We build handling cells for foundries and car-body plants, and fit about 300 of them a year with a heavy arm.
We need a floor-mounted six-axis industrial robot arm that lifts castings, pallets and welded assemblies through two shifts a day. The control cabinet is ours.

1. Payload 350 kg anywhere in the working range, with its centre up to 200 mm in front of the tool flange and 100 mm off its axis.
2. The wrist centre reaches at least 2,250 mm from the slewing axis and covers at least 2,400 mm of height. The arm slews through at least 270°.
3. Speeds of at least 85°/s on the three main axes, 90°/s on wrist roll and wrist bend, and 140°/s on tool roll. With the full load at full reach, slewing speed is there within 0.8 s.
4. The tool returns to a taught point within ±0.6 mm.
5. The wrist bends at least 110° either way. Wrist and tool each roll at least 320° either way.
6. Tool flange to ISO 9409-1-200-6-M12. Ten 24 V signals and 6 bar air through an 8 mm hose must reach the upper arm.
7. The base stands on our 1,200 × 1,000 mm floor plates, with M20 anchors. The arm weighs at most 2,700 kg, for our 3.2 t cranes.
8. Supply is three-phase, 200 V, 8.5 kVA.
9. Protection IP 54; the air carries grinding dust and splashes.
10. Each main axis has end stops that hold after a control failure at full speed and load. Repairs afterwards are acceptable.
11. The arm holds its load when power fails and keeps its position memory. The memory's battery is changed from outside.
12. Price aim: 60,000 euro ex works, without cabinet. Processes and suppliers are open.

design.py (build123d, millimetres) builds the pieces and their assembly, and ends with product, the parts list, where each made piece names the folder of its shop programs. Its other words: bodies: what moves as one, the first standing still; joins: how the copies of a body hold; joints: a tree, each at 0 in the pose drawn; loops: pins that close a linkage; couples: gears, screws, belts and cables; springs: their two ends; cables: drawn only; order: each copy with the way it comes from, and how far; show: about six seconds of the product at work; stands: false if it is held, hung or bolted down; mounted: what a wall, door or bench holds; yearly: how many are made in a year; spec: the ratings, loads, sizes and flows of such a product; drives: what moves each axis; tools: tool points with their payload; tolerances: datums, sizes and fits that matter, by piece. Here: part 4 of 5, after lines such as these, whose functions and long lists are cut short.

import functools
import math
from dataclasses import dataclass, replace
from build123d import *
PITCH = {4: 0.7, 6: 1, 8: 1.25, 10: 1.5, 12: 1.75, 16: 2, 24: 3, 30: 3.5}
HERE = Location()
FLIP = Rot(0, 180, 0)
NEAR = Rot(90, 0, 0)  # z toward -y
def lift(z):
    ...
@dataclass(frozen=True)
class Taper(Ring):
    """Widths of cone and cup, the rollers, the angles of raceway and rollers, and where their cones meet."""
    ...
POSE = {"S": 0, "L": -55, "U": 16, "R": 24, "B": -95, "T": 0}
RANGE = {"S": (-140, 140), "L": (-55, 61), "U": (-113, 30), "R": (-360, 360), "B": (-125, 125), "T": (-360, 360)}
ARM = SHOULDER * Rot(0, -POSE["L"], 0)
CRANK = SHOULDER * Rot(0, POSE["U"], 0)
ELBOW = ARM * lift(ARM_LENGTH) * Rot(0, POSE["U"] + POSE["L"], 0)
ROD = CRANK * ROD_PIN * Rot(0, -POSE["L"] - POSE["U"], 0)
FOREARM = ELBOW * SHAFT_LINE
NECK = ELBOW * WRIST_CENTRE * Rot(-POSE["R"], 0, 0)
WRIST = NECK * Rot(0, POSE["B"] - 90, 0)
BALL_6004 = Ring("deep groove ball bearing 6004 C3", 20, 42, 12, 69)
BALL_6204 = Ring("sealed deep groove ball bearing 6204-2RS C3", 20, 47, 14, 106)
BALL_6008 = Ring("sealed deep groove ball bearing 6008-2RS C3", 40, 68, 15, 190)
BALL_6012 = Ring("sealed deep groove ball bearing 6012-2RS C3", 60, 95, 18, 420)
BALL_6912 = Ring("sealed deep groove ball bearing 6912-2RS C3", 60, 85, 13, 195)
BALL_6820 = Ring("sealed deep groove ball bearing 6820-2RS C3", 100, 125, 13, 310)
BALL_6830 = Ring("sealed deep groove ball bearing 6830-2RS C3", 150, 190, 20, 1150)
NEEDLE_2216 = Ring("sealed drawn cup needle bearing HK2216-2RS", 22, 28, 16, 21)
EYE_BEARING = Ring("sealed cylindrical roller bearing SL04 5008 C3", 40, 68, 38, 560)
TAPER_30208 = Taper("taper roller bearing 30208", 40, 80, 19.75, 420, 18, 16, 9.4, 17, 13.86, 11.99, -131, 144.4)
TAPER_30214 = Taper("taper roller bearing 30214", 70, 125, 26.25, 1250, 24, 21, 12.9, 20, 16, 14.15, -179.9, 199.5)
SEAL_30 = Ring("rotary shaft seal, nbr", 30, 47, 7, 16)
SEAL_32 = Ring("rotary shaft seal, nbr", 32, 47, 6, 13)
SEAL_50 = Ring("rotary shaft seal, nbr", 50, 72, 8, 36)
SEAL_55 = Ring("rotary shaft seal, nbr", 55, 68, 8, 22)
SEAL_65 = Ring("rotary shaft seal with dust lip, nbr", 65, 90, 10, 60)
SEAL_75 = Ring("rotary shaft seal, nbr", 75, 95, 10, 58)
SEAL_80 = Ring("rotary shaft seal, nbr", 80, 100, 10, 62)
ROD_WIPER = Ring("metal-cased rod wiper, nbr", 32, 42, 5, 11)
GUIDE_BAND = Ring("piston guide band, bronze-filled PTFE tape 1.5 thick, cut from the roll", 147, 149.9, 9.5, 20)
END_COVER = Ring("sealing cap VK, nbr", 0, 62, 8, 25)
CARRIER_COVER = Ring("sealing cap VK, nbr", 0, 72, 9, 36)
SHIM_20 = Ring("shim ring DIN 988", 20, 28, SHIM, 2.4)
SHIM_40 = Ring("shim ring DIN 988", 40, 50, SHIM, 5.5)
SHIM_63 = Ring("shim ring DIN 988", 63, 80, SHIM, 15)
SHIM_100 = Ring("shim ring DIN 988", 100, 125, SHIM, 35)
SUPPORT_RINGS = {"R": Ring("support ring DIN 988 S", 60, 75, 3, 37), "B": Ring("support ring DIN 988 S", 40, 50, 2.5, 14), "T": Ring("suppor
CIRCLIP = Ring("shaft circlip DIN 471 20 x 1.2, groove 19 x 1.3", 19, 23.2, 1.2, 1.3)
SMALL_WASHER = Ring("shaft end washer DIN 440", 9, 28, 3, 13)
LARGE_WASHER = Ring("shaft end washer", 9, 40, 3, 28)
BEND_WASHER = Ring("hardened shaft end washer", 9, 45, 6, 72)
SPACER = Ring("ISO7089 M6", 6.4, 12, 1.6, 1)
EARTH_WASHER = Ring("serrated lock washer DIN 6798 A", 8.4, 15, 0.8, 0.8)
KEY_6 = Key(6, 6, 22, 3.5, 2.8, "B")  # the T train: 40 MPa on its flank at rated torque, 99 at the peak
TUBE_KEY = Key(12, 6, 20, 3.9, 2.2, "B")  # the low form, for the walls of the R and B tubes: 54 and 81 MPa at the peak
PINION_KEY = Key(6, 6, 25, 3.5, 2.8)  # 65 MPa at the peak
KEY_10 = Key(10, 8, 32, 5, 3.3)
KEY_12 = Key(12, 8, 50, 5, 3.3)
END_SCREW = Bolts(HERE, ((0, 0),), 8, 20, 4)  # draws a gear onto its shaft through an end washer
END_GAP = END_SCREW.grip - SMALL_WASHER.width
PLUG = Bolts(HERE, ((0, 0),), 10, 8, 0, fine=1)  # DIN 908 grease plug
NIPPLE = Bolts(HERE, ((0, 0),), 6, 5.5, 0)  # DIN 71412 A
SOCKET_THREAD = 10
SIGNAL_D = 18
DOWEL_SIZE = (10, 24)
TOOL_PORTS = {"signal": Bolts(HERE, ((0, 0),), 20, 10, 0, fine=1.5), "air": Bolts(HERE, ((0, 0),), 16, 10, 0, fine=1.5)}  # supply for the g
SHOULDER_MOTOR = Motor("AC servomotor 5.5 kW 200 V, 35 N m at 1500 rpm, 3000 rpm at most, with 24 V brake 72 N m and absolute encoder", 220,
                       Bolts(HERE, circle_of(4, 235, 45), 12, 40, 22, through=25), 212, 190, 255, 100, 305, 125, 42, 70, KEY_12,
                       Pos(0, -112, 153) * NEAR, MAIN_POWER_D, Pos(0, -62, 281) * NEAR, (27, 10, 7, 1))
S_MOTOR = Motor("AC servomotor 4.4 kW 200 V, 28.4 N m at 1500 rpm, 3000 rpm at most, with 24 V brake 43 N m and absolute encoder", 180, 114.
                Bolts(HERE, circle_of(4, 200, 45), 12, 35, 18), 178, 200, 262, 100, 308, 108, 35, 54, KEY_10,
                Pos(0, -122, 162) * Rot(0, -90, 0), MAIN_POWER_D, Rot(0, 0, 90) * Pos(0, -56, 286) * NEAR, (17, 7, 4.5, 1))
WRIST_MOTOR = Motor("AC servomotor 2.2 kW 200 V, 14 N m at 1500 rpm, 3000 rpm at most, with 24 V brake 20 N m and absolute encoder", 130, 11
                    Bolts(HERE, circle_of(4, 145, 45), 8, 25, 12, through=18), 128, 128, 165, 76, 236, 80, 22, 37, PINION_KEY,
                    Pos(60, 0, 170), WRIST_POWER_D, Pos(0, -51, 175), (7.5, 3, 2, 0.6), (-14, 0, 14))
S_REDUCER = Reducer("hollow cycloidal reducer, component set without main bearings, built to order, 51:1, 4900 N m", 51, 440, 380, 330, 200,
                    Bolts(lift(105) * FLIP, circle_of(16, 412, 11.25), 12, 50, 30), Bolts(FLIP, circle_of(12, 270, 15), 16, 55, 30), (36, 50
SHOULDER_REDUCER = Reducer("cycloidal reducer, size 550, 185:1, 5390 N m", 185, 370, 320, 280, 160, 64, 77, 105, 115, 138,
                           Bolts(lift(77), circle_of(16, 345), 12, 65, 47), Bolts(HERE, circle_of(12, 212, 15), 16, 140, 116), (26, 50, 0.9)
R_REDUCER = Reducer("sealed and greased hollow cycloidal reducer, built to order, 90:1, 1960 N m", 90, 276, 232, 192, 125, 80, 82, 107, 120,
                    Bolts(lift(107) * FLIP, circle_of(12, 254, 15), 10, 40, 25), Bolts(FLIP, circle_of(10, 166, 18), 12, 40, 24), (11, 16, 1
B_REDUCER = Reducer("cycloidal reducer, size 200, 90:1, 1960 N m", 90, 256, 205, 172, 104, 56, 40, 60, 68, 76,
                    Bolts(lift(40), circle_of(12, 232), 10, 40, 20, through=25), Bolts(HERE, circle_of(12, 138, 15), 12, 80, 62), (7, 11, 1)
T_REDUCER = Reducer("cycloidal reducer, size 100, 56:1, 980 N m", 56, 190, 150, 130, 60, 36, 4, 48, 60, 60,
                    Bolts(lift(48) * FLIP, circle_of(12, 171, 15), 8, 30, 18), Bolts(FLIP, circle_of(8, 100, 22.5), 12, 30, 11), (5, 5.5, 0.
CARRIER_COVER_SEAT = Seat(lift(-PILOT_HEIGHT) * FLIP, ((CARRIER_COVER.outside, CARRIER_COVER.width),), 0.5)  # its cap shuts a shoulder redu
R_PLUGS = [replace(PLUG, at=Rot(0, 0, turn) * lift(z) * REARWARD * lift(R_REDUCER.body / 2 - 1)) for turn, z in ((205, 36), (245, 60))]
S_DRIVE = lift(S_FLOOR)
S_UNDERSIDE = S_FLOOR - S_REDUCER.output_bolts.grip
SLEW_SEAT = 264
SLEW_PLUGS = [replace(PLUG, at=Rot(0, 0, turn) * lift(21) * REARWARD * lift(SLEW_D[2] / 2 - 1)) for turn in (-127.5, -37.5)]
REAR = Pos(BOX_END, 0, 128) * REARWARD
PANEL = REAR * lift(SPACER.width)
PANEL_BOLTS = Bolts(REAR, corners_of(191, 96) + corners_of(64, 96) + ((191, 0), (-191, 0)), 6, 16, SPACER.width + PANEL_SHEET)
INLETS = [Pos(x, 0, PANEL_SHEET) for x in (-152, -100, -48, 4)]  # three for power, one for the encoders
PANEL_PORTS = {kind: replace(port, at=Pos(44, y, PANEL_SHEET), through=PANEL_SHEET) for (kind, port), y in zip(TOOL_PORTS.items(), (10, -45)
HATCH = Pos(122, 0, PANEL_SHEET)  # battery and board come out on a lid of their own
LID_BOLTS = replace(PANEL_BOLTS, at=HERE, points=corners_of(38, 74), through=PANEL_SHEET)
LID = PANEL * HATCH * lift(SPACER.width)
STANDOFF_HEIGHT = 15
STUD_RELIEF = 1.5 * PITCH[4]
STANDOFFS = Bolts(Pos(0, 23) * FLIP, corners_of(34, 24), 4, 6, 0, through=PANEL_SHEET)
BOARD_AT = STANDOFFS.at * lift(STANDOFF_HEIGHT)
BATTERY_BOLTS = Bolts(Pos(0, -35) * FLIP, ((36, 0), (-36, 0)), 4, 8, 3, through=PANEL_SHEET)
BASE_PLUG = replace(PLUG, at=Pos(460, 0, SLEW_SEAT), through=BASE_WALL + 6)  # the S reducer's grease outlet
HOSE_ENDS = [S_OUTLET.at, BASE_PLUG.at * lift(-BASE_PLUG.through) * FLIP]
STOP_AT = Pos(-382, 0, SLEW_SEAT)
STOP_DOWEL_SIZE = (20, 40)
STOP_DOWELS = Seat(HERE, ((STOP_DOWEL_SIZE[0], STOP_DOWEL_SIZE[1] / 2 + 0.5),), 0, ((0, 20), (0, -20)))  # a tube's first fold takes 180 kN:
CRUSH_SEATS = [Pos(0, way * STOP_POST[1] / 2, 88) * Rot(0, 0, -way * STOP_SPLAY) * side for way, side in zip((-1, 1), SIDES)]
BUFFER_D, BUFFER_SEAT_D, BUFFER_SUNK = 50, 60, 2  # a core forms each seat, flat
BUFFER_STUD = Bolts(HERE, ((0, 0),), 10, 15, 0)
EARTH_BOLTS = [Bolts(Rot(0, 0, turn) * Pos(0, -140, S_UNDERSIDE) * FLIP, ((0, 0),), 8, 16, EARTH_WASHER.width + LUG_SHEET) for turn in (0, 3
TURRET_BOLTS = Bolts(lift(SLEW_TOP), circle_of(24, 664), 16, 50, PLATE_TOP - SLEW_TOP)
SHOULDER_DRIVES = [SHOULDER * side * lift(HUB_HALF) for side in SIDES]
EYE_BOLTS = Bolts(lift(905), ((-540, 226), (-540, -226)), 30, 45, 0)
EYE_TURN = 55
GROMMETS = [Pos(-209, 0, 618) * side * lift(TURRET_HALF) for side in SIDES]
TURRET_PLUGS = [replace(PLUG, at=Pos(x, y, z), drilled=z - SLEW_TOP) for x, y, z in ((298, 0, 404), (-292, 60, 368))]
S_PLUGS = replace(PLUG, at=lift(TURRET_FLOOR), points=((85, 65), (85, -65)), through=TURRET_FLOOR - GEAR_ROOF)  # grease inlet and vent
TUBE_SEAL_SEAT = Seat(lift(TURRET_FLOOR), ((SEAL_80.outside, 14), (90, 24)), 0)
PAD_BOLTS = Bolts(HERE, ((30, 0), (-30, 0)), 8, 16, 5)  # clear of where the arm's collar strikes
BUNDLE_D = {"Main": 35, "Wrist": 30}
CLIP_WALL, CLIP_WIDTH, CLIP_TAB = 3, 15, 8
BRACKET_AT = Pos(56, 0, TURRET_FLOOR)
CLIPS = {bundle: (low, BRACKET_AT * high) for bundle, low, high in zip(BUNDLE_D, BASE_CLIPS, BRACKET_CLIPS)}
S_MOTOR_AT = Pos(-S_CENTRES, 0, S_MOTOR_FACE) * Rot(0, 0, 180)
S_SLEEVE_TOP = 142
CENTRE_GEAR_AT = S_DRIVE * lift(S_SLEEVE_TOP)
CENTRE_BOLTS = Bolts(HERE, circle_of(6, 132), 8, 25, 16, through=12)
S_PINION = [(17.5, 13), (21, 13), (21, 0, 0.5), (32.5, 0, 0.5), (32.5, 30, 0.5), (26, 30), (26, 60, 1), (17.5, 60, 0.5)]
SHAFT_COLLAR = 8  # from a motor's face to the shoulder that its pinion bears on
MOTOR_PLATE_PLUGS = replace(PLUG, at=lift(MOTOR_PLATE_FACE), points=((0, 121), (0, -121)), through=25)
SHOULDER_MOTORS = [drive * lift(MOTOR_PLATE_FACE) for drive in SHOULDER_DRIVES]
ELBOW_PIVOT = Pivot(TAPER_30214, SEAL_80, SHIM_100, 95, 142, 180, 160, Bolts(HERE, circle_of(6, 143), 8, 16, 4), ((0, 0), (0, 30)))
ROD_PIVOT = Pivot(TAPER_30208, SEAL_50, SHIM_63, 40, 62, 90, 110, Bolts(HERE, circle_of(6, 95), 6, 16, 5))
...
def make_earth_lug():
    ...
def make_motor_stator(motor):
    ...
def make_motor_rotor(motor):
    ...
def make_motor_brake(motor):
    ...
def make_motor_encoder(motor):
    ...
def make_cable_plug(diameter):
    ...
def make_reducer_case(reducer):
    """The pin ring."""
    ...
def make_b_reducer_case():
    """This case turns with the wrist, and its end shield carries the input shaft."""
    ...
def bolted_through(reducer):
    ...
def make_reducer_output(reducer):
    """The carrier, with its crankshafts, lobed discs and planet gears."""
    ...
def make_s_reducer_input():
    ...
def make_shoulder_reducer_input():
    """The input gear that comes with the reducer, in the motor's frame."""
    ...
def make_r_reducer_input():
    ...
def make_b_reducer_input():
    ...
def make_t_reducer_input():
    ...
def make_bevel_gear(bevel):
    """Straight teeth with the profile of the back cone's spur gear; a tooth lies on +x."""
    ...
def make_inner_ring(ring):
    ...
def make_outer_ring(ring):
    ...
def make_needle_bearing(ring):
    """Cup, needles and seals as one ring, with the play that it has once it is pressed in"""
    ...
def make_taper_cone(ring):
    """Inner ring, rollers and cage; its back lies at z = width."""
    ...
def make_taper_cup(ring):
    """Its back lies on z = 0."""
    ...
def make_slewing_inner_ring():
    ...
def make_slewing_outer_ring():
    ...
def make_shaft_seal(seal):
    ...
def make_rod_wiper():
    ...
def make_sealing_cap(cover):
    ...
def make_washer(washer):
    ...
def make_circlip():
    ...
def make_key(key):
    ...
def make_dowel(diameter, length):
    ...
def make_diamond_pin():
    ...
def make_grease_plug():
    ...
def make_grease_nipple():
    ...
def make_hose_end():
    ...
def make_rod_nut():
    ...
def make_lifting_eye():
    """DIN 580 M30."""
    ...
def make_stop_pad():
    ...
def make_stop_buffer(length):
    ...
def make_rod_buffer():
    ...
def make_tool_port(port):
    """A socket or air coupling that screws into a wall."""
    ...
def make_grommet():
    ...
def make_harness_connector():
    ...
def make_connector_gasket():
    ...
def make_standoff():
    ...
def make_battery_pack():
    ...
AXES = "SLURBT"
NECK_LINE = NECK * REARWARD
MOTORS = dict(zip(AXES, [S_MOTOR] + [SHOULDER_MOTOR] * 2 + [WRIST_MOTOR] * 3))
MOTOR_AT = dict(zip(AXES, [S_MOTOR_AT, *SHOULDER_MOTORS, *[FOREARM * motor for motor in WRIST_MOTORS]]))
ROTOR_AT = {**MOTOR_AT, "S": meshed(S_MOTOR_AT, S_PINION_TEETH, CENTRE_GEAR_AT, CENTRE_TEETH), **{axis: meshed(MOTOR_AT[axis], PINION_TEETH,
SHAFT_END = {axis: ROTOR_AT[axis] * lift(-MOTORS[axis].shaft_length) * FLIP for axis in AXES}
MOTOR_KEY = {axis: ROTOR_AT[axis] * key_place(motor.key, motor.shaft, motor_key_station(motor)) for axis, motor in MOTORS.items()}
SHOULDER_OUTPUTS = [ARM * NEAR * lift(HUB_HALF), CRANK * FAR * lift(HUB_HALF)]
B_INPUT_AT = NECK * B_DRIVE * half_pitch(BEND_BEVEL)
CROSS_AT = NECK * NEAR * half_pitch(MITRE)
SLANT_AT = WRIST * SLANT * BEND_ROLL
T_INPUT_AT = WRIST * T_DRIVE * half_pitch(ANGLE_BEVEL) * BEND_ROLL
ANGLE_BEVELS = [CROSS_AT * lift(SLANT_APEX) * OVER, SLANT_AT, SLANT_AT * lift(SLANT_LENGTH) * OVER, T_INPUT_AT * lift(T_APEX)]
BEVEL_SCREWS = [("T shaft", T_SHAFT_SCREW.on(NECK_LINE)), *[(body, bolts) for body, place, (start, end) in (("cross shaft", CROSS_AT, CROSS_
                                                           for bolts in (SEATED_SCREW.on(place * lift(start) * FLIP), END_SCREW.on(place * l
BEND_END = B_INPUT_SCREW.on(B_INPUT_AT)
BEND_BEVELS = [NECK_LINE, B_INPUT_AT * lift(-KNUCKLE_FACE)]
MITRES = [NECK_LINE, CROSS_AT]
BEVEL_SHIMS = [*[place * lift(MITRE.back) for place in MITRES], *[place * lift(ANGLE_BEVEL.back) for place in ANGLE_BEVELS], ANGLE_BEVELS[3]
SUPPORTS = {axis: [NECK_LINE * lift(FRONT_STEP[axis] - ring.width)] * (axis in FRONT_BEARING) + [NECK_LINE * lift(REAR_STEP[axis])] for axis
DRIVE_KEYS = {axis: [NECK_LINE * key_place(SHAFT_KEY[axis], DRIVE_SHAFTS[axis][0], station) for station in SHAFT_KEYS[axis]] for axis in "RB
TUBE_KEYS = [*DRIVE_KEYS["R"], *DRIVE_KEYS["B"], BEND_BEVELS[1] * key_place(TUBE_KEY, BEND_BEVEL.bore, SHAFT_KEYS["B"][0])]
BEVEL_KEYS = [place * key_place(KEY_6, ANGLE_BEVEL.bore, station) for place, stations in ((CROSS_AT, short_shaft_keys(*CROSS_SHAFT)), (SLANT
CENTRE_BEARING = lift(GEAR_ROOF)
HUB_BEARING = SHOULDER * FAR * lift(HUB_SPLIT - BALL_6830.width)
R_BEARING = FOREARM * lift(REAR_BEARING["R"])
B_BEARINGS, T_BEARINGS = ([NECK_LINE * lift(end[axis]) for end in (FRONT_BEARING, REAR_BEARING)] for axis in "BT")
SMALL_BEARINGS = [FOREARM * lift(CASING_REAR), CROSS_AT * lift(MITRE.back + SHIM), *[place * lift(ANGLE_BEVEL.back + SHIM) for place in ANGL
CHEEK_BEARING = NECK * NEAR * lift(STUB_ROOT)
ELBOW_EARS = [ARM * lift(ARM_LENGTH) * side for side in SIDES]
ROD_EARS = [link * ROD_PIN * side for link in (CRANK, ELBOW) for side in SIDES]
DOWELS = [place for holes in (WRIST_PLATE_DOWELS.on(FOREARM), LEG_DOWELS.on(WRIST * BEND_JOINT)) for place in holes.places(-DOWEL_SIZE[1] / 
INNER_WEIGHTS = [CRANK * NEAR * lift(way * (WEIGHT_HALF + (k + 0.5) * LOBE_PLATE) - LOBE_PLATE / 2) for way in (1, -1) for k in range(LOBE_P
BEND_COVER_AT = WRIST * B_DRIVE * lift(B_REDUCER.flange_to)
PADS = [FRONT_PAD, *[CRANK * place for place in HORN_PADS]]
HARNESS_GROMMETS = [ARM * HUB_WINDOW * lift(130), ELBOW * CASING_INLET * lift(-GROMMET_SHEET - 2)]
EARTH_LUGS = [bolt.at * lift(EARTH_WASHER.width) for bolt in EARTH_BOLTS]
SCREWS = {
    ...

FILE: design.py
    "Pad screw, thread lock": [(body, PAD_BOLTS.on(pad)) for body, pad in zip(("turret", "crank", "crank"), PADS)],
    "Shoulder output screw": [(body, SHOULDER_REDUCER.output_bolts.on(place)) for body, place in zip(("lower arm", "crank"), SHOULDER_OUTPUTS)],
    "Shoulder case screw": [("turret", SHOULDER_REDUCER.case_bolts.on(drive)) for drive in SHOULDER_DRIVES],
    "Shoulder motor screw": [("turret", SHOULDER_MOTOR.bolts.on(motor)) for motor in SHOULDER_MOTORS],
    "Elbow cap screw": [("lower arm", ELBOW_PIVOT.bolts.on(ear * lift(ELBOW_PIVOT.face))) for ear in ELBOW_EARS],
    "Rod cap screw": [(body, ROD_PIVOT.bolts.on(ear * lift(ROD_PIVOT.face))) for body, ear in zip(("crank", "crank", "upper arm", "upper arm"), ROD_EARS)],
    "Counterweight screw": [("crank", WEIGHT_BOLTS.on(CRANK))],
    "Side weight screw": [("crank", bolts.on(CRANK)) for bolts in LOBE_BOLTS],
    "Balancer head screw": [(f"can {k}", HEAD_BOLTS.on(can)) for k, can in enumerate(CANS, 1)],
    "Balancer plate screw": [(f"can {k}", FRONT_BOLTS.on(can * lift(CAN_END))) for k, can in enumerate(CANS, 1)],
    "Pin cap screw, thread lock": [(body, PIN_BOLT.on(pin)) for body, pin in zip(("lower arm", "lower arm", "turret", "turret"), BALANCER_PINS)],
    "Forearm screw": [("upper arm", FOREARM_BOLTS.on(FOREARM))],
    "Retainer screw, thread lock": [("upper arm", RETAINER_BOLTS.on(FOREARM))],
    "Wrist plate screw": [("upper arm", WRIST_PLATE_BOLTS.on(FOREARM))],
    "Wrist motor screw": [("upper arm", WRIST_MOTOR.bolts.on(MOTOR_AT[axis])) for axis in "RBT"],
    "Guard screw": [("upper arm", GUARD_BOLTS.on(FOREARM))],
    "Tail cover screw": [("upper arm", TAIL_COVER_BOLTS.on(ELBOW * TAIL_COVER_AT))],
    "R case screw": [("upper arm", R_REDUCER.case_bolts.on(FOREARM * R_DRIVE))],
    "Quill screw": [("wrist neck", QUILL_BOLTS.on(NECK_LINE * R_DRIVE))],
    "R output screw": [("wrist neck", R_REDUCER.output_bolts.on(NECK_LINE * R_DRIVE))],
    "Bevel screw, thread lock": [*BEVEL_SCREWS, ("B input", BEND_END)],
    "Bend housing screw": [("wrist body", LEG_BOLTS.on(WRIST * BEND_JOINT))],
    "B output screw": [("wrist neck", B_REDUCER.output_bolts.on(NECK * B_DRIVE))],
    "B case screw": [("wrist body", B_REDUCER.case_bolts.on(WRIST * B_DRIVE))],
    "Bend cover screw": [("wrist body", BEND_COVER_BOLTS.on(BEND_COVER_AT))],
    "Gear cover screw": [("wrist body", WINDOW_BOLTS.on(WRIST * WINDOW))],
    "T case screw": [("wrist body", T_REDUCER.case_bolts.on(WRIST * T_DRIVE))],
    "Flange screw": [("flange", T_REDUCER.output_bolts.on(WRIST * T_DRIVE))],
}
GREASE_PLUGS = [
    ("base", BASE_PLUG), ("turret", S_PLUGS), *[("turret", plug) for plug in TURRET_PLUGS], *[("turret", MOTOR_PLATE_PLUGS.on(drive)) for drive in SHOULDER_DRIVES],
    *[("lower arm", cap_plug(ELBOW_PIVOT).on(ear * lift(ELBOW_PIVOT.face))) for ear in ELBOW_EARS],
    *[(body, cap_plug(ROD_PIVOT).on(bolts.at)) for body, bolts in SCREWS["Rod cap screw"]], *[("upper arm", plug.on(ELBOW)) for plug in CASING_PLUGS], ("wrist body", BEND_PLUG.on(BEND_COVER_AT)),
    *[(body, plug.on(frame)) for body, frame, plugs in (("turret", lift(SLEW_SEAT), SLEW_PLUGS), ("upper arm", FOREARM * R_DRIVE, R_PLUGS), ("wrist body", WRIST, BODY_PLUGS), ("wrist neck", NECK, NECK_PLUGS)) for plug in plugs],
]
GREASE_NIPPLES = [(f"{body} {k}", nipple.on(place)) for body, nipple, places in (("can", HEAD_NIPPLE, CANS), ("piston", EYE_NIPPLE, PISTONS), ("can", BUSH_NIPPLE.on(lift(CAN_END)), CANS)) for k, place in enumerate(places, 1)]
FASTENERS = {**SCREWS, "Grease plug": GREASE_PLUGS, "Grease nipple": GREASE_NIPPLES}


def screws(name):
    return [place * make_screw(bolts.d, bolts.length) for _, bolts in SCREWS[name] for place in bolts.places(bolts.grip)]


if __name__ == "__main__":
    wrist_motors = [MOTOR_AT[axis] for axis in "RBT"]
    assembly = Compound(children=[
        HERE * make_base(),  # Base-1
        *screws("Blanking screw"),  # Blanking screw
        STOP_AT * make_stop_block(),  # Stop block-1
        *screws("Stop block screw"),  # Stop block screw
        *copies(make_dowel(*STOP_DOWEL_SIZE), STOP_DOWELS.on(STOP_AT).places(-STOP_DOWEL_SIZE[1] / 2)),  # Stop dowel
        *copies(make_crush_tube(), [STOP_AT * seat for seat in CRUSH_SEATS]),  # Crush tube
        *screws("Crush tube screw, thread lock"),  # Crush tube screw, thread lock
        lift(S_UNDERSIDE) * make_cable_tube(),  # Cable tube-1
        *screws("Cable tube screw"),  # Cable tube screw
        *copies(make_hose_end(), HOSE_ENDS),  # Grease hose end
        *copies(make_washer(EARTH_WASHER), [bolt.at for bolt in EARTH_BOLTS]),  # Earth washer
        *copies(make_earth_lug(), EARTH_LUGS),  # Earth lug
        *screws("Earth screw"),  # Earth screw
        *copies(make_cable_clip(BUNDLE_D["Main"]), CLIPS["Main"]),  # Main cable clamp
        *copies(make_cable_clip(BUNDLE_D["Wrist"]), CLIPS["Wrist"]),  # Wrist cable clamp
        *screws("Clip screw, thread lock"),  # Clip screw, thread lock
        BRACKET_AT * make_harness_bracket(),  # Harness bracket-1
        *screws("Bracket screw"),  # Bracket screw
        *copies(make_harness_grommet(), HARNESS_GROMMETS),  # Harness grommet
        REAR * make_plate_gasket(),  # Plate gasket-1
        *copies(make_washer(SPACER), PANEL_BOLTS.places() + LID_BOLTS.on(PANEL * HATCH).places()),  # Gasket spacer
        PANEL * make_connector_plate(),  # Connector plate-1
        *screws("Connector plate screw"),  # Connector plate screw
        *copies(make_connector_gasket(), [PANEL * inlet for inlet in INLETS]),  # Connector gasket
        *copies(make_harness_connector(), [PANEL * inlet for inlet in INLETS[:3]]),  # Power connector
        PANEL * INLETS[3] * make_harness_connector(),  # Encoder connector-1
        *screws("Connector screw"),  # Connector screw
        *copies(make_tool_port(TOOL_PORTS["signal"]), [PANEL * PANEL_PORTS["signal"].at, ELBOW * CASING_PORTS["signal"].at]),  # Tool socket
        *copies(make_tool_port(TOOL_PORTS["air"]), [PANEL * PANEL_PORTS["air"].at, ELBOW * CASING_PORTS["air"].at]),  # Air coupling
        PANEL * HATCH * make_lid_gasket(),  # Lid gasket-1
        LID * make_battery_lid(),  # Battery lid-1
        *screws("Lid screw"),  # Lid screw
        *copies(make_standoff(), STANDOFFS.on(LID).places()),  # Standoff
        LID * BOARD_AT * make_battery_board(),  # Battery board-1
        LID * BATTERY_BOLTS.at * make_battery_pack(),  # Backup battery-1
        *screws("Board screw"),  # Board screw
        lift(SLEW_SEAT) * make_slewing_inner_ring(),  # Slewing bearing inner ring-1
        lift(SLEW_SEAT) * make_slewing_outer_ring(),  # Slewing bearing outer ring-1
        *screws("Slewing ring screw"),  # Slewing ring screw
        S_DRIVE * make_reducer_case(S_REDUCER),  # S reducer case-1
        S_DRIVE * make_reducer_output(S_REDUCER),  # S reducer output-1
        S_DRIVE * make_s_reducer_input(),  # S reducer input-1
        *screws("S output screw"),  # S output screw
        *screws("S case screw"),  # S case screw
        CENTRE_GEAR_AT * make_centre_gear(),  # Centre gear-1
        *screws("Centre gear screw"),  # Centre gear screw
        CENTRE_BEARING * make_inner_ring(BALL_6820),  # Centre bearing inner ring-1
        CENTRE_BEARING * make_outer_ring(BALL_6820),  # Centre bearing outer ring-1
        TUBE_SEAL_SEAT.at * lift(SEAL_80.width - TUBE_SEAL_SEAT.steps[0][1]) * FLIP * make_shaft_seal(SEAL_80),  # Tube seal-1
        HERE * make_turret(),  # Turret-1
        *screws("Turret screw"),  # Turret screw
        *copies(make_lifting_eye(), [place * Rot(0, 0, EYE_TURN) for place in EYE_BOLTS.places()]),  # Lifting eye
        *copies(make_grommet(), GROMMETS),  # Grommet
        *copies(make_stop_pad(), PADS),  # Stop pad
        *screws("Pad screw, thread lock"),  # Pad screw, thread lock
        S_MOTOR_AT * make_motor_stator(S_MOTOR),  # S motor stator-1
        ROTOR_AT["S"] * make_motor_rotor(S_MOTOR),  # S motor rotor-1
        S_MOTOR_AT * make_motor_brake(S_MOTOR),  # S motor brake-1
        S_MOTOR_AT * make_motor_encoder(S_MOTOR),  # S motor encoder-1
        ROTOR_AT["S"] * lift(-SHAFT_COLLAR - S_PINION[-1][1]) * make_s_pinion(),  # S pinion-1
        SHAFT_END["S"] * lift(END_GAP) * make_washer(LARGE_WASHER),  # S pinion washer-1
        MOTOR_KEY["S"] * make_key(KEY_10),  # S motor key-1
        *copies(make_key(KEY_12), [MOTOR_KEY[axis] for axis in "LU"]),  # Shoulder motor key
        *screws("Pinion screw, thread lock"),  # Pinion screw, thread lock
        *screws("S motor screw"),  # S motor screw
        *copies(make_reducer_case(SHOULDER_REDUCER), SHOULDER_DRIVES),  # Shoulder reducer case
        *copies(make_reducer_output(SHOULDER_REDUCER), SHOULDER_OUTPUTS),  # Shoulder reducer output
        *copies(make_shoulder_reducer_input(), SHOULDER_MOTORS),  # Shoulder reducer input
        *copies(make_sealing_cap(CARRIER_COVER), [output * CARRIER_COVER_SEAT.at * lift(-CARRIER_COVER.width) for output in SHOULDER_OUTPUTS]),  # Carrier cap
        *screws("Shoulder output screw"),  # Shoulder output screw
        *copies(make_motor_plate(), SHOULDER_DRIVES),  # Motor plate
        *screws("Shoulder case screw"),  # Shoulder case screw
        *copies(make_motor_stator(SHOULDER_MOTOR), SHOULDER_MOTORS),  # Shoulder motor stator
        *copies(make_motor_rotor(SHOULDER_MOTOR), SHOULDER_MOTORS),  # Shoulder motor rotor
        *copies(make_motor_brake(SHOULDER_MOTOR), SHOULDER_MOTORS),  # Shoulder motor brake
        *copies(make_motor_encoder(SHOULDER_MOTOR), SHOULDER_MOTORS),  # Shoulder motor encoder
        *screws("Shoulder motor screw"),  # Shoulder motor screw
        *copies(make_cable_plug(S_MOTOR.power_d), [MOTOR_AT[axis] * MOTORS[axis].power_at for axis in "SLU"]),  # Main power plug
        *copies(make_cable_plug(WRIST_MOTOR.power_d), [place * WRIST_MOTOR.power_at for place in wrist_motors]),  # Wrist power plug
        *copies(make_cable_plug(SIGNAL_D), [MOTOR_AT[axis] * MOTORS[axis].signal_at for axis in AXES]),  # Encoder plug
        ARM * make_lower_arm(),  # Lower arm-1
        ARM * ARM_HATCH * make_arm_cover(),  # Arm cover-1
        *screws("Arm cover screw"),  # Arm cover screw
        HUB_BEARING * make_inner_ring(BALL_6830),  # Hub bearing inner ring-1
        HUB_BEARING * make_outer_ring(BALL_6830),  # Hub bearing outer ring-1
        CRANK * make_crank(),  # Crank-1
        CRANK * make_counterweight(),  # Counterweight-1
        *screws("Counterweight screw"),  # Counterweight screw
        *copies(make_stop_buffer(WEIGHT_BUFFER_LENGTH), [CRANK * seat for seat in WEIGHT_BUFFERS]),  # Stop buffer
        CRANK * LINK_BUFFER * make_stop_buffer(LINK_BUFFER_LENGTH),  # Link buffer-1
        *copies(make_inner_weight(), INNER_WEIGHTS),  # Inner weight
        CRANK * LOBE_BOLTS[0].at * lift((LOBE_PLATES - 1) * LOBE_PLATE) * make_left_weight(),  # Left weight-1
        CRANK * LOBE_BOLTS[1].at * lift((LOBE_PLATES - 1) * LOBE_PLATE) * make_right_weight(),  # Right weight-1
        *screws("Side weight screw"),  # Side weight screw
        ROD * make_link_rod(),  # Link rod-1
        *copies(make_rod_pin(), ROD_EARS[::2]),  # Rod pin
        *copies(make_shaft_seal(SEAL_50), [ear * lift(ROD_PIVOT.seal_at) for ear in ROD_EARS]),  # Rod seal
        *copies(make_taper_cone(TAPER_30208), [ear * lift(ROD_PIVOT.back) * FLIP for ear in ROD_EARS]),  # Rod bearing inner ring
        *copies(make_taper_cup(TAPER_30208), [ear * lift(ROD_PIVOT.back) * FLIP for ear in ROD_EARS]),  # Rod bearing outer ring
        *copies(make_washer(ROD_PIVOT.shim), [ear * lift(ROD_PIVOT.back) for ear in ROD_EARS]),  # Rod shim
        *copies(make_rod_cap(), [ear * lift(ROD_PIVOT.face) for ear in ROD_EARS]),  # Rod cap
        *screws("Rod cap screw"),  # Rod cap screw
        ELBOW_EARS[0] * make_elbow_pin(),  # Elbow pin-1
        *copies(make_shaft_seal(SEAL_80), [ear * lift(ELBOW_PIVOT.seal_at) for ear in ELBOW_EARS]),  # Elbow seal
        *copies(make_taper_cone(TAPER_30214), [ear * lift(ELBOW_PIVOT.back) * FLIP for ear in ELBOW_EARS]),  # Elbow bearing inner ring
        *copies(make_taper_cup(TAPER_30214), [ear * lift(ELBOW_PIVOT.back) * FLIP for ear in ELBOW_EARS]),  # Elbow bearing outer ring
        *copies(make_washer(ELBOW_PIVOT.shim), [ear * lift(ELBOW_PIVOT.back) for ear in ELBOW_EARS]),  # Elbow shim
        *copies(make_elbow_cap(), [ear * lift(ELBOW_PIVOT.face) for ear in ELBOW_EARS]),  # Elbow cap
        *screws("Elbow cap screw"),  # Elbow cap screw
        *copies(make_balancer_pin(), BALANCER_PINS),  # Balancer pin
        *copies(make_inner_ring(EYE_BEARING), [pin * lift(PIN_COLLAR) for pin in BALANCER_PINS]),  # Eye bearing inner ring
        *copies(make_outer_ring(EYE_BEARING), [pin * lift(PIN_COLLAR) for pin in BALANCER_PINS]),  # Eye bearing outer ring
        *copies(make_pin_cap(), [pin * lift(PIN_END) for pin in BALANCER_PINS]),  # Pin cap
        *screws("Pin cap screw, thread lock"),  # Pin cap screw, thread lock
        *copies(make_balancer_head(), CANS),  # Balancer head
        *screws("Balancer head screw"),  # Balancer head screw
        *copies(make_balancer_tube(), [can * lift(CAN_START) for can in CANS]),  # Balancer tube
        *copies(make_balancer_plate(), [can * lift(CAN_END) for can in CANS]),  # Balancer plate
        *screws("Balancer plate screw"),  # Balancer plate screw
        *copies(make_guide_bush(), [can * lift(CAN_END) for can in CANS]),  # Guide bush
        *copies(make_rod_wiper(), [can * lift(CAN_END + WIPER_AT) for can in CANS]),  # Rod wiper
        *copies(make_balancer_spring(), [can * lift(SPRING_ENDS["Balancer spring"][0]) for can in CANS]),  # Balancer spring
        *copies(make_inner_spring(), [can * lift(SPRING_ENDS["Inner spring"][0]) for can in CANS]),  # Inner spring
        *copies(make_rod_buffer(), [piston * lift(DISC_AT) for piston in PISTONS]),  # Balancer buffer
        *copies(make_balancer_rod(), PISTONS),  # Balancer rod
        *copies(make_spring_disc(), [piston * lift(DISC_AT) for piston in PISTONS]),  # Spring disc
        *copies(make_washer(GUIDE_BAND), [piston * lift(DISC_AT + BAND_AT) for piston in PISTONS]),  # Guide band
        *copies(make_rod_nut(), [piston * lift(DISC_AT + DISC_THICKNESS) for piston in PISTONS]),  # Disc nut
        *copies(make_rod_eye(), PISTONS),  # Rod eye
        ELBOW * make_elbow_casing(),  # Elbow casing-1
        FOREARM * make_wrist_motor_plate(),  # Wrist motor plate-1
        *screws("Wrist plate screw"),  # Wrist plate screw
        *copies(make_dowel(*DOWEL_SIZE), DOWELS),  # Dowel
        *copies(make_diamond_pin(), FLANGE_DOWEL.on(WRIST * T_DRIVE).places(-FLANGE_DOWEL.steps[0][1])),  # Diamond pin
        *copies(make_motor_stator(WRIST_MOTOR), wrist_motors),  # Wrist motor stator
        *copies(make_motor_rotor(WRIST_MOTOR), [ROTOR_AT[axis] for axis in "RBT"]),  # Wrist motor rotor
        *copies(make_motor_brake(WRIST_MOTOR), wrist_motors),  # Wrist motor brake
        *copies(make_motor_encoder(WRIST_MOTOR), wrist_motors),  # Wrist motor encoder
        *screws("Wrist motor screw"),  # Wrist motor screw
        FOREARM * GUARD_AT * make_motor_guard(),  # Motor guard-1
        *screws("Guard screw"),  # Guard screw
        ELBOW * TAIL_COVER_AT * make_tail_cover(),  # Tail cover-1
        *screws("Tail cover screw"),  # Tail cover screw
        ROTOR_AT["R"] * lift(-SHAFT_COLLAR - PINION_LENGTH["R"]) * make_r_pinion(),  # R pinion-1
        ROTOR_AT["B"] * lift(-SHAFT_COLLAR - PINION_LENGTH["B"]) * make_b_pinion(),  # B pinion-1
        ROTOR_AT["T"] * lift(-SHAFT_COLLAR - PINION_LENGTH["T"]) * make_t_pinion(),  # T pinion-1
        *copies(make_key(PINION_KEY), [MOTOR_KEY[axis] for axis in "RBT"]),  # Pinion key
        *copies(make_washer(SMALL_WASHER), [SHAFT_END[axis] * lift(END_GAP) for axis in "RBT"]),  # Pinion washer
        NECK_LINE * make_r_gear(),  # R gear-1
        NECK_LINE * make_b_gear(),  # B gear-1
        NECK_LINE * make_t_gear(),  # T gear-1
        NECK_LINE * make_r_shaft(),  # R shaft-1
        NECK_LINE * make_b_shaft(),  # B shaft-1
        NECK_LINE * make_t_shaft(),  # T shaft-1
        *copies(make_key(TUBE_KEY), TUBE_KEYS),  # Tube key
        *copies(make_key(KEY_6), DRIVE_KEYS["T"]),  # Shaft key
        *copies(make_washer(SUPPORT_RINGS["R"]), SUPPORTS["R"]),  # R support ring
        *copies(make_washer(SUPPORT_RINGS["B"]), SUPPORTS["B"]),  # B support ring
        *copies(make_washer(SUPPORT_RINGS["T"]), SUPPORTS["T"]),  # T support ring
        NECK_LINE * lift(GEAR_TEETH["R"].end - SEAL_55.width) * make_shaft_seal(SEAL_55),  # B shaft seal-1

        NECK_LINE * lift(GEAR_TEETH["B"].end - SEAL_30.width) * make_shaft_seal(SEAL_30),  # T shaft seal-1
        NECK_LINE * lift(QUILL_NOSE + SEAL_55.width) * FLIP * make_shaft_seal(SEAL_55),  # B shaft seal-2
        NECK_LINE * lift(BEND_BEVEL.front + SEAL_32.width) * FLIP * make_shaft_seal(SEAL_32),  # Mitre seal-1
        FOREARM * lift(R_SEAL_AT) * make_shaft_seal(SEAL_75),  # R shaft seal-1
        FOREARM * make_bearing_retainer(),  # Bearing retainer-1
        *screws("Retainer screw, thread lock"),  # Retainer screw, thread lock
        R_BEARING * make_inner_ring(BALL_6012),  # R bearing inner ring-1
        R_BEARING * make_outer_ring(BALL_6012),  # R bearing outer ring-1
        *copies(make_inner_ring(BALL_6008), B_BEARINGS),  # B bearing inner ring
        *copies(make_outer_ring(BALL_6008), B_BEARINGS),  # B bearing outer ring
        *copies(make_inner_ring(BALL_6204), T_BEARINGS),  # T bearing inner ring
        *copies(make_outer_ring(BALL_6204), T_BEARINGS),  # T bearing outer ring
        NECK_LINE * lift(NEEDLE_AT) * make_needle_bearing(NEEDLE_2216),  # Needle bearing-1
        *copies(make_inner_ring(BALL_6004), SMALL_BEARINGS),  # Small bearing inner ring
        *copies(make_outer_ring(BALL_6004), SMALL_BEARINGS),  # Small bearing outer ring
        FOREARM * make_forearm(),  # Forearm-1
        *screws("Forearm screw"),  # Forearm screw
        FOREARM * R_DRIVE * make_reducer_case(R_REDUCER),  # R reducer case-1
        NECK_LINE * R_DRIVE * make_reducer_output(R_REDUCER),  # R reducer output-1
        NECK_LINE * R_DRIVE * make_r_reducer_input(),  # R reducer input-1
        *screws("R case screw"),  # R case screw
        NECK_LINE * make_bevel_quill(),  # Bevel quill-1
        *screws("Quill screw"),  # Quill screw
        NECK * make_wrist_neck(),  # Wrist neck-1
        *screws("R output screw"),  # R output screw
        *copies(make_bevel_gear(BEND_BEVEL), BEND_BEVELS),  # Bend bevel gear
        *copies(make_washer(SHIM_40), [place * lift(BEND_BEVEL.back) for place in BEND_BEVELS]),  # Bend shim
        *copies(make_bevel_gear(MITRE), MITRES),  # Mitre gear
        *copies(make_bevel_gear(ANGLE_BEVEL), ANGLE_BEVELS),  # Angle bevel gear
        *copies(make_washer(SHIM_20), BEVEL_SHIMS),  # Bevel shim
        T_INPUT_AT * lift(T_INPUT_CLIP) * make_circlip(),  # Bevel circlip-1
        CROSS_AT * make_cross_shaft(),  # Cross shaft-1
        CROSS_AT * make_cross_spacer(),  # Cross spacer-1
        SLANT_AT * make_slant_shaft(),  # Slant shaft-1
        SLANT_AT * make_slant_spacer(),  # Slant spacer-1
        SLANT_AT * make_slant_sleeve(),  # Slant sleeve-1
        WRIST * SLEEVE_SCREW.at * lift(SLEEVE_SCREW.grip) * make_set_screw(SLEEVE_SCREW),  # Sleeve screw, thread lock-1
        *copies(make_key(KEY_6), BEVEL_KEYS),  # Bevel key
        *copies(make_washer(SMALL_WASHER), [bolts.at * lift(bolts.grip - SMALL_WASHER.width) for _, bolts in BEVEL_SCREWS]),  # Bevel washer
        BEND_END.at * lift(BEND_END.grip - BEND_WASHER.width) * make_washer(BEND_WASHER),  # Bend washer-1
        *screws("Bevel screw, thread lock"),  # Bevel screw, thread lock
        CHEEK_BEARING * make_inner_ring(BALL_6912),  # Cheek bearing inner ring-1
        CHEEK_BEARING * make_outer_ring(BALL_6912),  # Cheek bearing outer ring-1
        WRIST * NEAR * lift(CHEEK_FACE) * make_shaft_seal(SEAL_65),  # Cheek seal-1
        WRIST * make_wrist_body(),  # Wrist body-1
        SLANT_AT * lift(END_COVER.width) * FLIP * make_sealing_cap(END_COVER),  # Sealing cap-1
        WRIST * WINDOW * make_gear_cover(),  # Gear cover-1
        *screws("Gear cover screw"),  # Gear cover screw
        WRIST * BEND_JOINT * make_bend_housing(),  # Bend housing-1
        *screws("Bend housing screw"),  # Bend housing screw
        WRIST * B_DRIVE * make_b_reducer_case(),  # B reducer case-1
        NECK * B_DRIVE * make_reducer_output(B_REDUCER),  # B reducer output-1
        B_INPUT_AT * make_b_reducer_input(),  # B reducer input-1
        *screws("B output screw"),  # B output screw
        BEND_COVER_AT * make_bend_cover(),  # Bend cover-1
        *screws("Bend cover screw"),  # Bend cover screw
        *screws("B case screw"),  # B case screw
        WRIST * T_DRIVE * make_reducer_case(T_REDUCER),  # T reducer case-1
        WRIST * T_DRIVE * make_reducer_output(T_REDUCER),  # T reducer output-1
        T_INPUT_AT * make_t_reducer_input(),  # T reducer input-1
        *screws("T case screw"),  # T case screw
        WRIST * T_DRIVE * FLIP * make_tool_flange(),  # Tool flange-1
        *screws("Flange screw"),  # Flange screw
        *copies(make_grease_plug(), [place for _, plugs in GREASE_PLUGS for place in plugs.places()]),  # Grease plug
        *copies(make_grease_nipple(), [nipple.at for _, nipple in GREASE_NIPPLES]),  # Grease nipple
    ])


# The product: pieces, bodies, joints, cables and order of assembly
BLUE = "#1f74b4 paint"
BLACK = "#252525 paint"
STEEL = "bright steel"
IRON = "ductile iron"
GEAR_STEEL = "case-hardening steel 16MnCr5"
TEMPERED = "alloy steel 42CrMo4"
CARBON = "steel C45"
STRUCTURAL = "structural steel S355"
ALUMINIUM = "aluminium 6061-T6"


def point(place, x=0.0, y=0.0, z=0.0):
    return [round(v, 3) for v in (place * Pos(x, y, z)).position]


def way(place, x=0.0, y=0.0, z=1.0):
    return [round(v, 7) for v in ((place * Pos(x, y, z)).position - place.position).normalized()]


def named(piece, *numbers):
    return [f"{piece}-{k}" for k in numbers or [1]]


def firsts(*pieces, number=1):
    return [f"{piece}-{number}" for piece in pieces]


def inner(bearing, *numbers):
    return named(f"{bearing} bearing inner ring", *numbers)


def outer(bearing, *numbers):
    return named(f"{bearing} bearing outer ring", *numbers)


def made(material, finish, *names):
    return {name: {"folder": name.lower().replace(" ", "_"), "material": material, "finish": finish} for name in names}


def bought(name, grams, material="steel", finish=STEEL, threads=()):
    return {"bought": name, "material": material, "finish": finish, "grams": grams, **({"threads": list(threads)} if threads else {})}


def thread(place, d, pitch, length, male=False):
    return {"male": male, "d": d, "pitch": pitch, "from": point(place), "to": point(place, z=length)}


def tapped_holes(*patterns):
    return [thread(place, bolts.d, bolts.pitch, -bolts.thread_depth) for bolts in patterns for place in bolts.places()]


def motor_pieces(label, motor):
    power = [thread(motor.power_at, motor.power_d, 1, SOCKET_THREAD, True)]
    on_stator = motor.power_at.position.Z < motor.stator_end
    threads = (power * on_stator, tapped_holes(END_SCREW.on(lift(-motor.shaft_length) * FLIP)), power * (not on_stator), [thread(motor.signal_at, SIGNAL_D, 1, SOCKET_THREAD, True)])
    return {f"{label} motor {part}": bought(motor.name, 1000 * kilos, finish=STEEL if part == "rotor" else BLACK, threads=cut) for part, kilos, cut in zip(("stator", "rotor", "brake", "encoder"), motor.kilos, threads)}


def reducer_pieces(label, reducer, case=(), output=(), sleeve=()):
    threads = (tapped_holes(*case), tapped_holes(*output, *[reducer.output_bolts] * (not bolted_through(reducer))), tapped_holes(*sleeve))
    return {f"{label} reducer {part}": bought(reducer.name, 1000 * kilos, finish=BLUE if part == "case" else STEEL, threads=cut) for part, kilos, cut in zip(("case", "output", "input"), reducer.kilos, threads)}


def catalogue(ring):
    return f"{ring.name}, {ring.bore} x {ring.outside} x {ring.width}"


def bearing_pieces(label, ring):
    shares = (0.67, 0.33) if isinstance(ring, Taper) else (0.4, 0.6)
    return {f"{label} bearing {part} ring": bought(catalogue(ring), round(share * ring.grams), "bearing steel 100Cr6", "ground steel") for part, share in zip(("inner", "outer"), shares)}


def plug_piece(name, diameter, grams):
    return bought(name, grams, "aluminium", "#4f4a2c paint", [thread(lift(1), diameter, 1, SOCKET_THREAD - 1)])


SLEWING = "crossed roller slewing bearing 490 x 700 x 43, sealed"
PIECES = {
    **made(IRON, BLUE, "Base", "Turret", "Motor plate", "Lower arm", "Crank", "Link rod", "Elbow casing", "Forearm", "Wrist neck", "Wrist body", "Bend housing", "Balancer head"),
    **made("cast iron", BLUE, "Counterweight"),
    **made(GEAR_STEEL, STEEL, "Centre gear", "S pinion", "R pinion", "B pinion", "T pinion", "R gear", "B gear", "T gear"),
    **made(TEMPERED, STEEL, "R shaft", "B shaft", "T shaft", "Cross shaft", "Slant shaft", "Elbow pin", "Rod pin", "Balancer pin"),
    **made(CARBON, BLUE, "Elbow cap", "Rod cap", "Pin cap", "Balancer plate", "Rod eye", "Stop block"),
    **made(CARBON, STEEL, "Bevel quill", "Bearing retainer", "Slant sleeve", "Cross spacer", "Slant spacer", "Spring disc"),
    **made(CARBON, "chrome", "Balancer rod"),
    **made(CARBON, "#9a8436 zinc steel", "Tool flange"),
    **made(STRUCTURAL, BLUE, "Balancer tube", "Crush tube", "Connector plate", "Battery lid", "Arm cover", "Harness bracket", "Inner weight", "Left weight", "Right weight"),
    **made(STRUCTURAL, "zinc steel", "Cable tube"),
    **made(ALUMINIUM, BLUE, "Wrist motor plate", "Bend cover", "Gear cover"),
    **made("steel DC01", BLUE, "Motor guard"),
    **made("steel DC01", BLACK, "Tail cover"),
    **made("phosphor bronze", "bronze", "Guide bush"),
    **made("spring steel", "blackened steel", *SPRINGS),
    **made("rubber NBR", "black rubber", "Plate gasket", "Lid gasket", "Harness grommet"),
    **made("FR4", "green plastic", "Battery board"),
    **motor_pieces("S", S_MOTOR), **motor_pieces("Shoulder", SHOULDER_MOTOR), **motor_pieces("Wrist", WRIST_MOTOR),
    **reducer_pieces("S", S_REDUCER, sleeve=[CENTRE_BOLTS.on(lift(S_SLEEVE_TOP))]), **reducer_pieces("Shoulder", SHOULDER_REDUCER),
    **reducer_pieces("R", R_REDUCER, case=R_PLUGS, output=[QUILL_BOLTS]), **reducer_pieces("B", B_REDUCER, case=[BEND_COVER_BOLTS.on(lift(B_REDUCER.flange_to))], sleeve=[B_INPUT_SCREW]), **reducer_pieces("T", T_REDUCER),
    "Slewing bearing inner ring": bought(SLEWING, 26000, "bearing steel 100Cr6"),
    "Slewing bearing outer ring": bought(SLEWING, 29000, "bearing steel 100Cr6", BLUE, tapped_holes(TURRET_BOLTS.on(lift(-SLEW_SEAT)), *SLEW_PLUGS)),
    **bearing_pieces("Centre", BALL_6820), **bearing_pieces("Hub", BALL_6830), **bearing_pieces("Elbow", TAPER_30214), **bearing_pieces("Rod", TAPER_30208), **bearing_pieces("Eye", EYE_BEARING),
    **bearing_pieces("R", BALL_6012), **bearing_pieces("B", BALL_6008), **bearing_pieces("T", BALL_6204), **bearing_pieces("Small", BALL_6004), **bearing_pieces("Cheek", BALL_6912),
    "Needle bearing": bought(catalogue(NEEDLE_2216), NEEDLE_2216.grams, "bearing steel 100Cr6"),
    **{f"{label} seal": bought(catalogue(seal), seal.grams, "rubber NBR", "black rubber")
       for label, seal in (("Tube", SEAL_80), ("Elbow", SEAL_80), ("Rod", SEAL_50), ("R shaft", SEAL_75), ("B shaft", SEAL_55), ("T shaft", SEAL_30), ("Mitre", SEAL_32), ("Cheek", SEAL_65))},
    "Rod wiper": bought(catalogue(ROD_WIPER), ROD_WIPER.grams, "rubber NBR", "black rubber"),
    "Guide band": {**bought(catalogue(GUIDE_BAND), GUIDE_BAND.grams, "PTFE", "#6b5a3c plastic"), "flexible": True},
    "Sealing cap": bought("sealing cap VK 62 x 8, nbr", END_COVER.grams, "rubber NBR", BLUE),
    "Carrier cap": bought("sealing cap VK 72 x 9, nbr", CARRIER_COVER.grams, "rubber NBR", "black rubber"),
    **{f"{label} shim": bought(catalogue(shim), shim.grams) for label, shim in (("Bevel", SHIM_20), ("Bend", SHIM_40), ("Rod", SHIM_63), ("Elbow", SHIM_100))},
    **{f"{axis} support ring": bought(catalogue(ring), ring.grams) for axis, ring in SUPPORT_RINGS.items()},
    "Bevel circlip": bought(CIRCLIP.name, CIRCLIP.grams, "spring steel", "blackened spring steel"),
    "Bend bevel gear": bought("ground mitre gear, module 2.5, 32 teeth, case hardened, bored 40, boss ground 55", 620, GEAR_STEEL),
    "Mitre gear": bought("ground mitre gear, module 2.5, 20 teeth, case hardened, bored 20, hub ground 32", 150, GEAR_STEEL),
    "Angle bevel gear": bought("angular mitre gear for 45 degree shafts, module 2.5, 20 teeth, case hardened, bored 20", 170, GEAR_STEEL),
    "S motor key": bought("parallel key DIN6885 A 10 x 8 x 32, steel C45", 19, CARBON),
    "Shoulder motor key": bought("parallel key DIN6885 A 12 x 8 x 50, steel C45", 36, CARBON),
    "Pinion key": bought("parallel key DIN6885 A 6 x 6 x 25, steel C45", 6.7, CARBON),
    "Tube key": bought("parallel key DIN6885-3 B 12 x 6 x 20, steel C45", 11.3, CARBON),
    **{name: bought("parallel key DIN6885 B 6 x 6 x 22, steel C45", 6.2, CARBON) for name in ("Shaft key", "Bevel key")},
    **{name: bought(catalogue(washer), washer.grams, finish="zinc steel") for name, washer in (("S pinion washer", LARGE_WASHER), ("Pinion washer", SMALL_WASHER), ("Bevel washer", SMALL_WASHER))},
    "Bend washer": bought(catalogue(BEND_WASHER), BEND_WASHER.grams, CARBON, "blackened steel"),
    "Dowel": {"bought": "ISO2338 10x24"},
    "Diamond pin": bought("hardened diamond locating pin, straight, 10 x 24, head 9.96", 13, "bearing steel 100Cr6", "ground steel"),
    "Stop dowel": bought("hardened dowel pin ISO 8734, 20 x 40, with an air flat", 98, "bearing steel 100Cr6", "ground steel"),
    "Gasket spacer": {"bought": SPACER.name},
    "Sleeve screw, thread lock": {"bought": f"ISO4026 M{SLEEVE_SCREW.d}x{SLEEVE_SCREW.length}"},
    "Earth washer": bought(catalogue(EARTH_WASHER), EARTH_WASHER.grams, finish="zinc steel"),
    "Earth lug": bought("earth ring terminal DIN46234 8-10, tinned copper", 4, "copper", "zinc steel"),
    **{f"{bundle} cable clamp": bought(f"rubber-lined cable clamp DIN3016-1, {d} x {CLIP_WIDTH}", d - 5, finish="zinc steel") for bundle, d in BUNDLE_D.items()},
    "Disc nut": bought("self-locking nut M24x2, class 10", 110, finish="zinc steel", threads=[thread(HERE, 24, 2, 21.5)]),
    "Lifting eye": bought("eye bolt DIN580 M30, 3200 kg, steel C15E", 1500, finish=BLUE, threads=[thread(HERE, 30, PITCH[30], -EYE_BOLTS.length, True)]),
    "Grease plug": bought("screw plug DIN908 M10x1, steel, hexagon socket 5", 7.3, finish="zinc steel", threads=[thread(HERE, PLUG.d, PLUG.pitch, -PLUG.length, True)]),
    "Grease nipple": bought("grease nipple M6, DIN 71412 A, straight", 3.1, "zinc steel", "zinc steel", [thread(HERE, NIPPLE.d, NIPPLE.pitch, -NIPPLE.length, True)]),
    "Grease hose end": bought("swaged swivel hose end M10x1 for 6 mm grease hose, 100 bar", 19, finish="zinc steel", threads=[thread(HERE, PLUG.d, PLUG.pitch, -PLUG.length, True)]),
    "Stop pad": bought("buffer pad 150 x 40 x 15, polyurethane 95 Shore A on a steel back", 300, "TPU", "black rubber"),
    **{name: bought(f"polyurethane buffer {BUFFER_D} x {length}, 95 Shore A, stud M10", grams, "TPU", "black rubber", [thread(HERE, BUFFER_STUD.d, BUFFER_STUD.pitch, -BUFFER_STUD.length, True)])
       for name, length, grams in (("Stop buffer", WEIGHT_BUFFER_LENGTH, 160), ("Link buffer", LINK_BUFFER_LENGTH, 125))},
    "Balancer buffer": bought("hollow polyurethane buffer 70 x 32 x 200, 90 Shore A", 730, "TPU", "black rubber"),
    "Tool socket": bought("keyed circular bulkhead socket M20x1.5, 12 poles 3 A", 40, "brass", "zinc steel", [thread(HERE, 20, 1.5, -TOOL_PORTS["signal"].length, True)]),
    "Air coupling": bought("push-in bulkhead coupling M16x1.5 for 8 mm hose, 10 bar", 30, "brass", "zinc steel", [thread(HERE, 16, 1.5, -TOOL_PORTS["air"].length, True)]),
    "Grommet": bought("rubber cable grommet 54 x 23, split", 140, "rubber", "black rubber"),
    "Connector gasket": bought("flange gasket for a bulkhead housing size 24 B, nbr", 3, "rubber NBR", "black rubber"),
    "Power connector": bought("heavy-duty modular bulkhead connector size 24 B, 690 V, 3 twin poles 140 A, 3 poles 70 A, 12 poles 10 A and earth, keyed", 420, "aluminium", "grey paint"),
    "Encoder connector": bought("heavy-duty bulkhead connector size 24 B, 64 poles 10 A 250 V, keyed", 360, "aluminium", "grey paint"),
    "Main power plug": plug_piece("keyed circular motor plug M58, 4 poles 150 A and 2 brake poles", S_MOTOR.power_d, 520),
    "Wrist power plug": plug_piece("keyed circular motor plug, 4 poles 46 A and 2 brake poles", WRIST_MOTOR.power_d, 160),
    "Encoder plug": plug_piece("keyed circular signal plug, 10 poles", SIGNAL_D, 45),
    "Standoff": bought("male-female hexagon standoff M4 x 15 + 6, 7 across flats, brass", 5.4, "brass", "brass", [thread(lift(-STUD_RELIEF), 4, PITCH[4], STUD_RELIEF - STANDOFFS.length, True), thread(lift(STANDOFF_HEIGHT), 4, PITCH[4], -8)]),
    "Backup battery": bought("encoder backup pack, two primary lithium AA cells, 3.6 V, fused, with lead and plug", 55, "ABS", "black plastic"),
    **{name: {"bought": f"ISO4762 M{groups[0][1].d}x{groups[0][1].length}"} for name, groups in SCREWS.items()},
}
for joint in ("Blanking", "Turret", "Shoulder case", "Arm cover", "Elbow cap", "Rod cap", "Counterweight", "Balancer head", "Balancer plate", "Forearm", "Guard", "R case", "R output", "B case", "Bend cover", "Gear cover"):
    PIECES[f"{joint} screw"]["finish"] = BLUE  # their heads are painted with the robot
PIECES["Rod eye"]["threads"] = tapped_holes(EYE_THREAD)
PIECES["Balancer rod"]["threads"] = [thread(lift(start), EYE_THREAD.d, EYE_THREAD.pitch, end - start, True) for start, end in PISTON_THREADS]

MOTOR_COPY = {"S": ("S", 1), "L": ("Shoulder", 1), "U": ("Shoulder", 2), "R": ("Wrist", 1), "B": ("Wrist", 2), "T": ("Wrist", 3)}
ON_ROTOR = {  # key, gear and end washer
    "S": firsts("S motor key", "S pinion", "S pinion washer"),
    "L": ["Shoulder motor key-1", "Shoulder reducer input-1"],
    "U": ["Shoulder motor key-2", "Shoulder reducer input-2"],
    **{axis: [f"Pinion key-{k}", f"{axis} pinion-1", f"Pinion washer-{k}"] for k, axis in enumerate("RBT", 1)},
}


def motor_parts(axes, *parts):
    return [f"{MOTOR_COPY[axis][0]} motor {part}-{MOTOR_COPY[axis][1]}" for axis in axes for part in parts or ("stator", "brake", "encoder")]


def fastener_groups(name):
    """For each pattern of that name: its body, its copies and the pattern itself."""
    groups, count = [], 0
    for body, bolts in FASTENERS[name]:
        groups.append((body, named(name, *range(count + 1, count + len(bolts.points) + 1)), bolts))
        count += len(bolts.points)
    return groups


BODIES = {
    "base": ["Base-1"],
    "turret": [*firsts("Turret", "S reducer case", "Tube seal", "Stop pad", "Harness bracket"), *firsts("Main cable clamp", "Wrist cable clamp", number=2),
               *outer("Slewing"), *outer("Centre"), *named("Lifting eye", 1, 2), *named("Grommet", 1, 2), *named("Shoulder reducer case", 1, 2),
               *named("Motor plate", 1, 2), *motor_parts("SLU"), *named("Main power plug", 1, 2, 3), *named("Encoder plug", 1, 2, 3), *named("Balancer pin", 3, 4), *named("Pin cap", 3, 4), *inner("Eye", 3, 4)],
    "centre gear": [*firsts("Centre gear", "S reducer input"), *inner("Centre")],
    "lower arm": [*firsts("Lower arm", "Shoulder reducer output", "Carrier cap", "Harness grommet", "Arm cover"), "Wrist cable clamp-3", *named("Elbow shim", 1, 2),
                  *outer("Hub"), *outer("Elbow", 1, 2), *named("Elbow seal", 1, 2), *named("Elbow cap", 1, 2), *named("Balancer pin", 1, 2), *named("Pin cap", 1, 2), *inner("Eye", 1, 2)],
    "crank": [*firsts("Crank", "Counterweight", "Left weight", "Right weight"), *named("Inner weight", 1, 2, 3, 4, 5, 6), "Shoulder reducer output-2", "Carrier cap-2", *named("Stop pad", 2, 3),
              *named("Stop buffer", 1, 2), "Link buffer-1", *inner("Hub"), *outer("Rod", 1, 2), *named("Rod seal", 1, 2), *named("Rod shim", 1, 2), *named("Rod cap", 1, 2)],
    "link rod": ["Link rod-1", *named("Rod pin", 1, 2), *inner("Rod", 1, 2, 3, 4)],
    **{f"can {k}": [*firsts("Balancer head", "Balancer tube", "Balancer plate", "Guide bush", "Rod wiper", *SPRINGS, number=k), *outer("Eye", k)] for k in (1, 2)},
    **{f"piston {k}": [*firsts("Balancer rod", "Balancer buffer", "Spring disc", "Guide band", "Disc nut", "Rod eye", number=k), *outer("Eye", k + 2)] for k in (1, 2)},
    "upper arm": [*firsts("Elbow casing", "Forearm", "Elbow pin", "Wrist motor plate", "Motor guard", "Tail cover", "R reducer case", "Bearing retainer", "R shaft seal"), *inner("Elbow", 1, 2),
                  *outer("Rod", 3, 4), *named("Rod seal", 3, 4), *named("Rod shim", 3, 4), *named("Rod cap", 3, 4),
                  *firsts("Harness grommet", "Tool socket", "Air coupling", number=2), *named("Dowel", 1, 2), *motor_parts("RBT"), *named("Wrist power plug", 1, 2, 3), *named("Encoder plug", 4, 5, 6), *outer("R"), *outer("Small")],
    "R shaft": [*firsts("R shaft", "R gear", "R reducer input", "R support ring", "B shaft seal"), *named("Tube key", 1, 2), *inner("R"), *outer("B", 2)],
    "B shaft": [*firsts("B shaft", "B gear", "Bend bevel gear", "Bend shim", "T shaft seal", "Mitre seal", "Needle bearing"), *named("B support ring", 1, 2), *named("Tube key", 3, 4), *inner("B", 1, 2), *outer("T", 1, 2)],
    "T shaft": [*firsts("T shaft", "T gear", "Mitre gear", "Bevel shim", "Bevel washer"), *named("T support ring", 1, 2), *named("Shaft key", 1, 2), *inner("T", 1, 2), *inner("Small")],
    "wrist neck": [*firsts("Wrist neck", "R reducer output", "Bevel quill", "B reducer output"), "B shaft seal-2", *outer("B"), *outer("Small", 2, 3), *inner("Cheek")],
    "B input": ["B reducer input-1", "Bend bevel gear-2", "Bend shim-2", "Tube key-5", "Bend washer-1"],
    "cross shaft": [*firsts("Cross shaft", "Cross spacer", "Angle bevel gear"), "Mitre gear-2", *named("Bevel washer", 2, 3), *named("Bevel shim", 2, 3), *named("Bevel key", 1, 2), *inner("Small", 2, 3)],
    "wrist body": [*firsts("Wrist body", "Bend housing", "B reducer case", "Bend cover", "T reducer case", "Slant sleeve", "Sleeve screw, thread lock", "Sealing cap", "Gear cover", "Cheek seal"),
                   *named("Dowel", 3, 4), *outer("Cheek"), *outer("Small", 4, 5)],
    "slant shaft": ["Slant shaft-1", "Slant spacer-1", *named("Angle bevel gear", 2, 3), *named("Bevel key", 3, 4), *named("Bevel washer", 4, 5), *named("Bevel shim", 4, 5), *inner("Small", 4, 5)],
    "T input": ["T reducer input-1", "Angle bevel gear-4", "Bevel key-5", *named("Bevel shim", 6, 7), "Bevel circlip-1"],
    "flange": [*firsts("Tool flange", "T reducer output"), "Diamond pin-1"],
    **{f"{axis} rotor": motor_parts(axis, "rotor") + ON_ROTOR[axis] for axis in AXES},
}
for fastener in FASTENERS:
    for carrier, members, _ in fastener_groups(fastener):
        BODIES[carrier] += members

# What is pressed into or onto each piece. Keys, dowels and seals are drawn without their full oversize
PRESSED = {
    "Base-1": named("Stop dowel", 1, 2),
    "Turret-1": ["Tube seal-1", *named("Grommet", 1, 2), *named("Balancer pin", 3, 4)],
    "Centre gear-1": inner("Centre"),
    **{f"Shoulder reducer output-{k}": named("Carrier cap", k) for k in (1, 2)},
    "Lower arm-1": [*named("Elbow seal", 1, 2), *named("Balancer pin", 1, 2), "Harness grommet-1"],
    "Crank-1": [*inner("Hub"), *named("Rod seal", 1, 2)],
    "Link rod-1": named("Rod pin", 1, 2),
    "Rod pin-1": inner("Rod", 1, 2),
    "Rod pin-2": inner("Rod", 3, 4),
    "Elbow pin-1": inner("Elbow", 1, 2),
    "Elbow casing-1": ["Elbow pin-1", *named("Rod seal", 3, 4), *named("Dowel", 1, 2), "Harness grommet-2"],
    **{f"Balancer pin-{k}": inner("Eye", k) for k in (1, 2, 3, 4)},
    **{f"Balancer head-{k}": outer("Eye", k) for k in (1, 2)},
    **{f"Rod eye-{k}": outer("Eye", k + 2) for k in (1, 2)},
    **{f"Balancer plate-{k}": firsts("Guide bush", "Rod wiper", number=k) for k in (1, 2)},
    **{f"Balancer rod-{k}": named("Balancer buffer", k) for k in (1, 2)},
    "Forearm-1": outer("R"),
    "Bearing retainer-1": ["R shaft seal-1"],
    "R shaft-1": ["R gear-1", *inner("R"), *named("Tube key", 1, 2)],
    "R gear-1": ["B shaft seal-1"],
    "B shaft-1": ["B gear-1", "Bend bevel gear-1", "Needle bearing-1", *inner("B", 1, 2), *named("Tube key", 3, 4)],
    "B gear-1": ["T shaft seal-1"],
    "Bend bevel gear-1": [*outer("T"), "Mitre seal-1"],
    "T shaft-1": ["T gear-1", "Mitre gear-1", *inner("T", 1, 2), *inner("Small"), *named("Shaft key", 1, 2)],
    "Bevel quill-1": [*outer("B"), "B shaft seal-2"],
    "Wrist neck-1": outer("Small", 2),
    "Cross shaft-1": ["Mitre gear-2", "Angle bevel gear-1", *inner("Small", 2, 3), *named("Bevel key", 1, 2)],
    "B reducer input-1": ["Bend bevel gear-2", "Tube key-5"],
    "Wrist body-1": ["Slant sleeve-1", "Sealing cap-1", "Cheek seal-1", *outer("Cheek"), *named("Dowel", 3, 4)],
    "Slant sleeve-1": outer("Small", 4),
    "T reducer output-1": ["Diamond pin-1"],
    "Slant shaft-1": [*named("Angle bevel gear", 2, 3), *inner("Small", 4, 5), *named("Bevel key", 3, 4)],
    "T reducer input-1": ["Angle bevel gear-4", "Bevel key-5"],
    **{motor_parts(axis, "rotor")[0]: ON_ROTOR[axis][:1] for axis in AXES},
}


def hinge(name, on, moves, place, **more):
    if name in RANGE:
        more["range"] = [end - POSE[name] for end in RANGE[name]]
    return {"name": name, "type": "hinge", "on": on, "moves": moves, "at": point(place), "axis": way(place), **more}


def balancer_stroke(lean):
    return math.sqrt(BALANCER_TOP**2 + BALANCER_FOOT**2 - 2 * BALANCER_TOP * BALANCER_FOOT * math.cos(math.radians(lean))) - BALANCER_SPAN
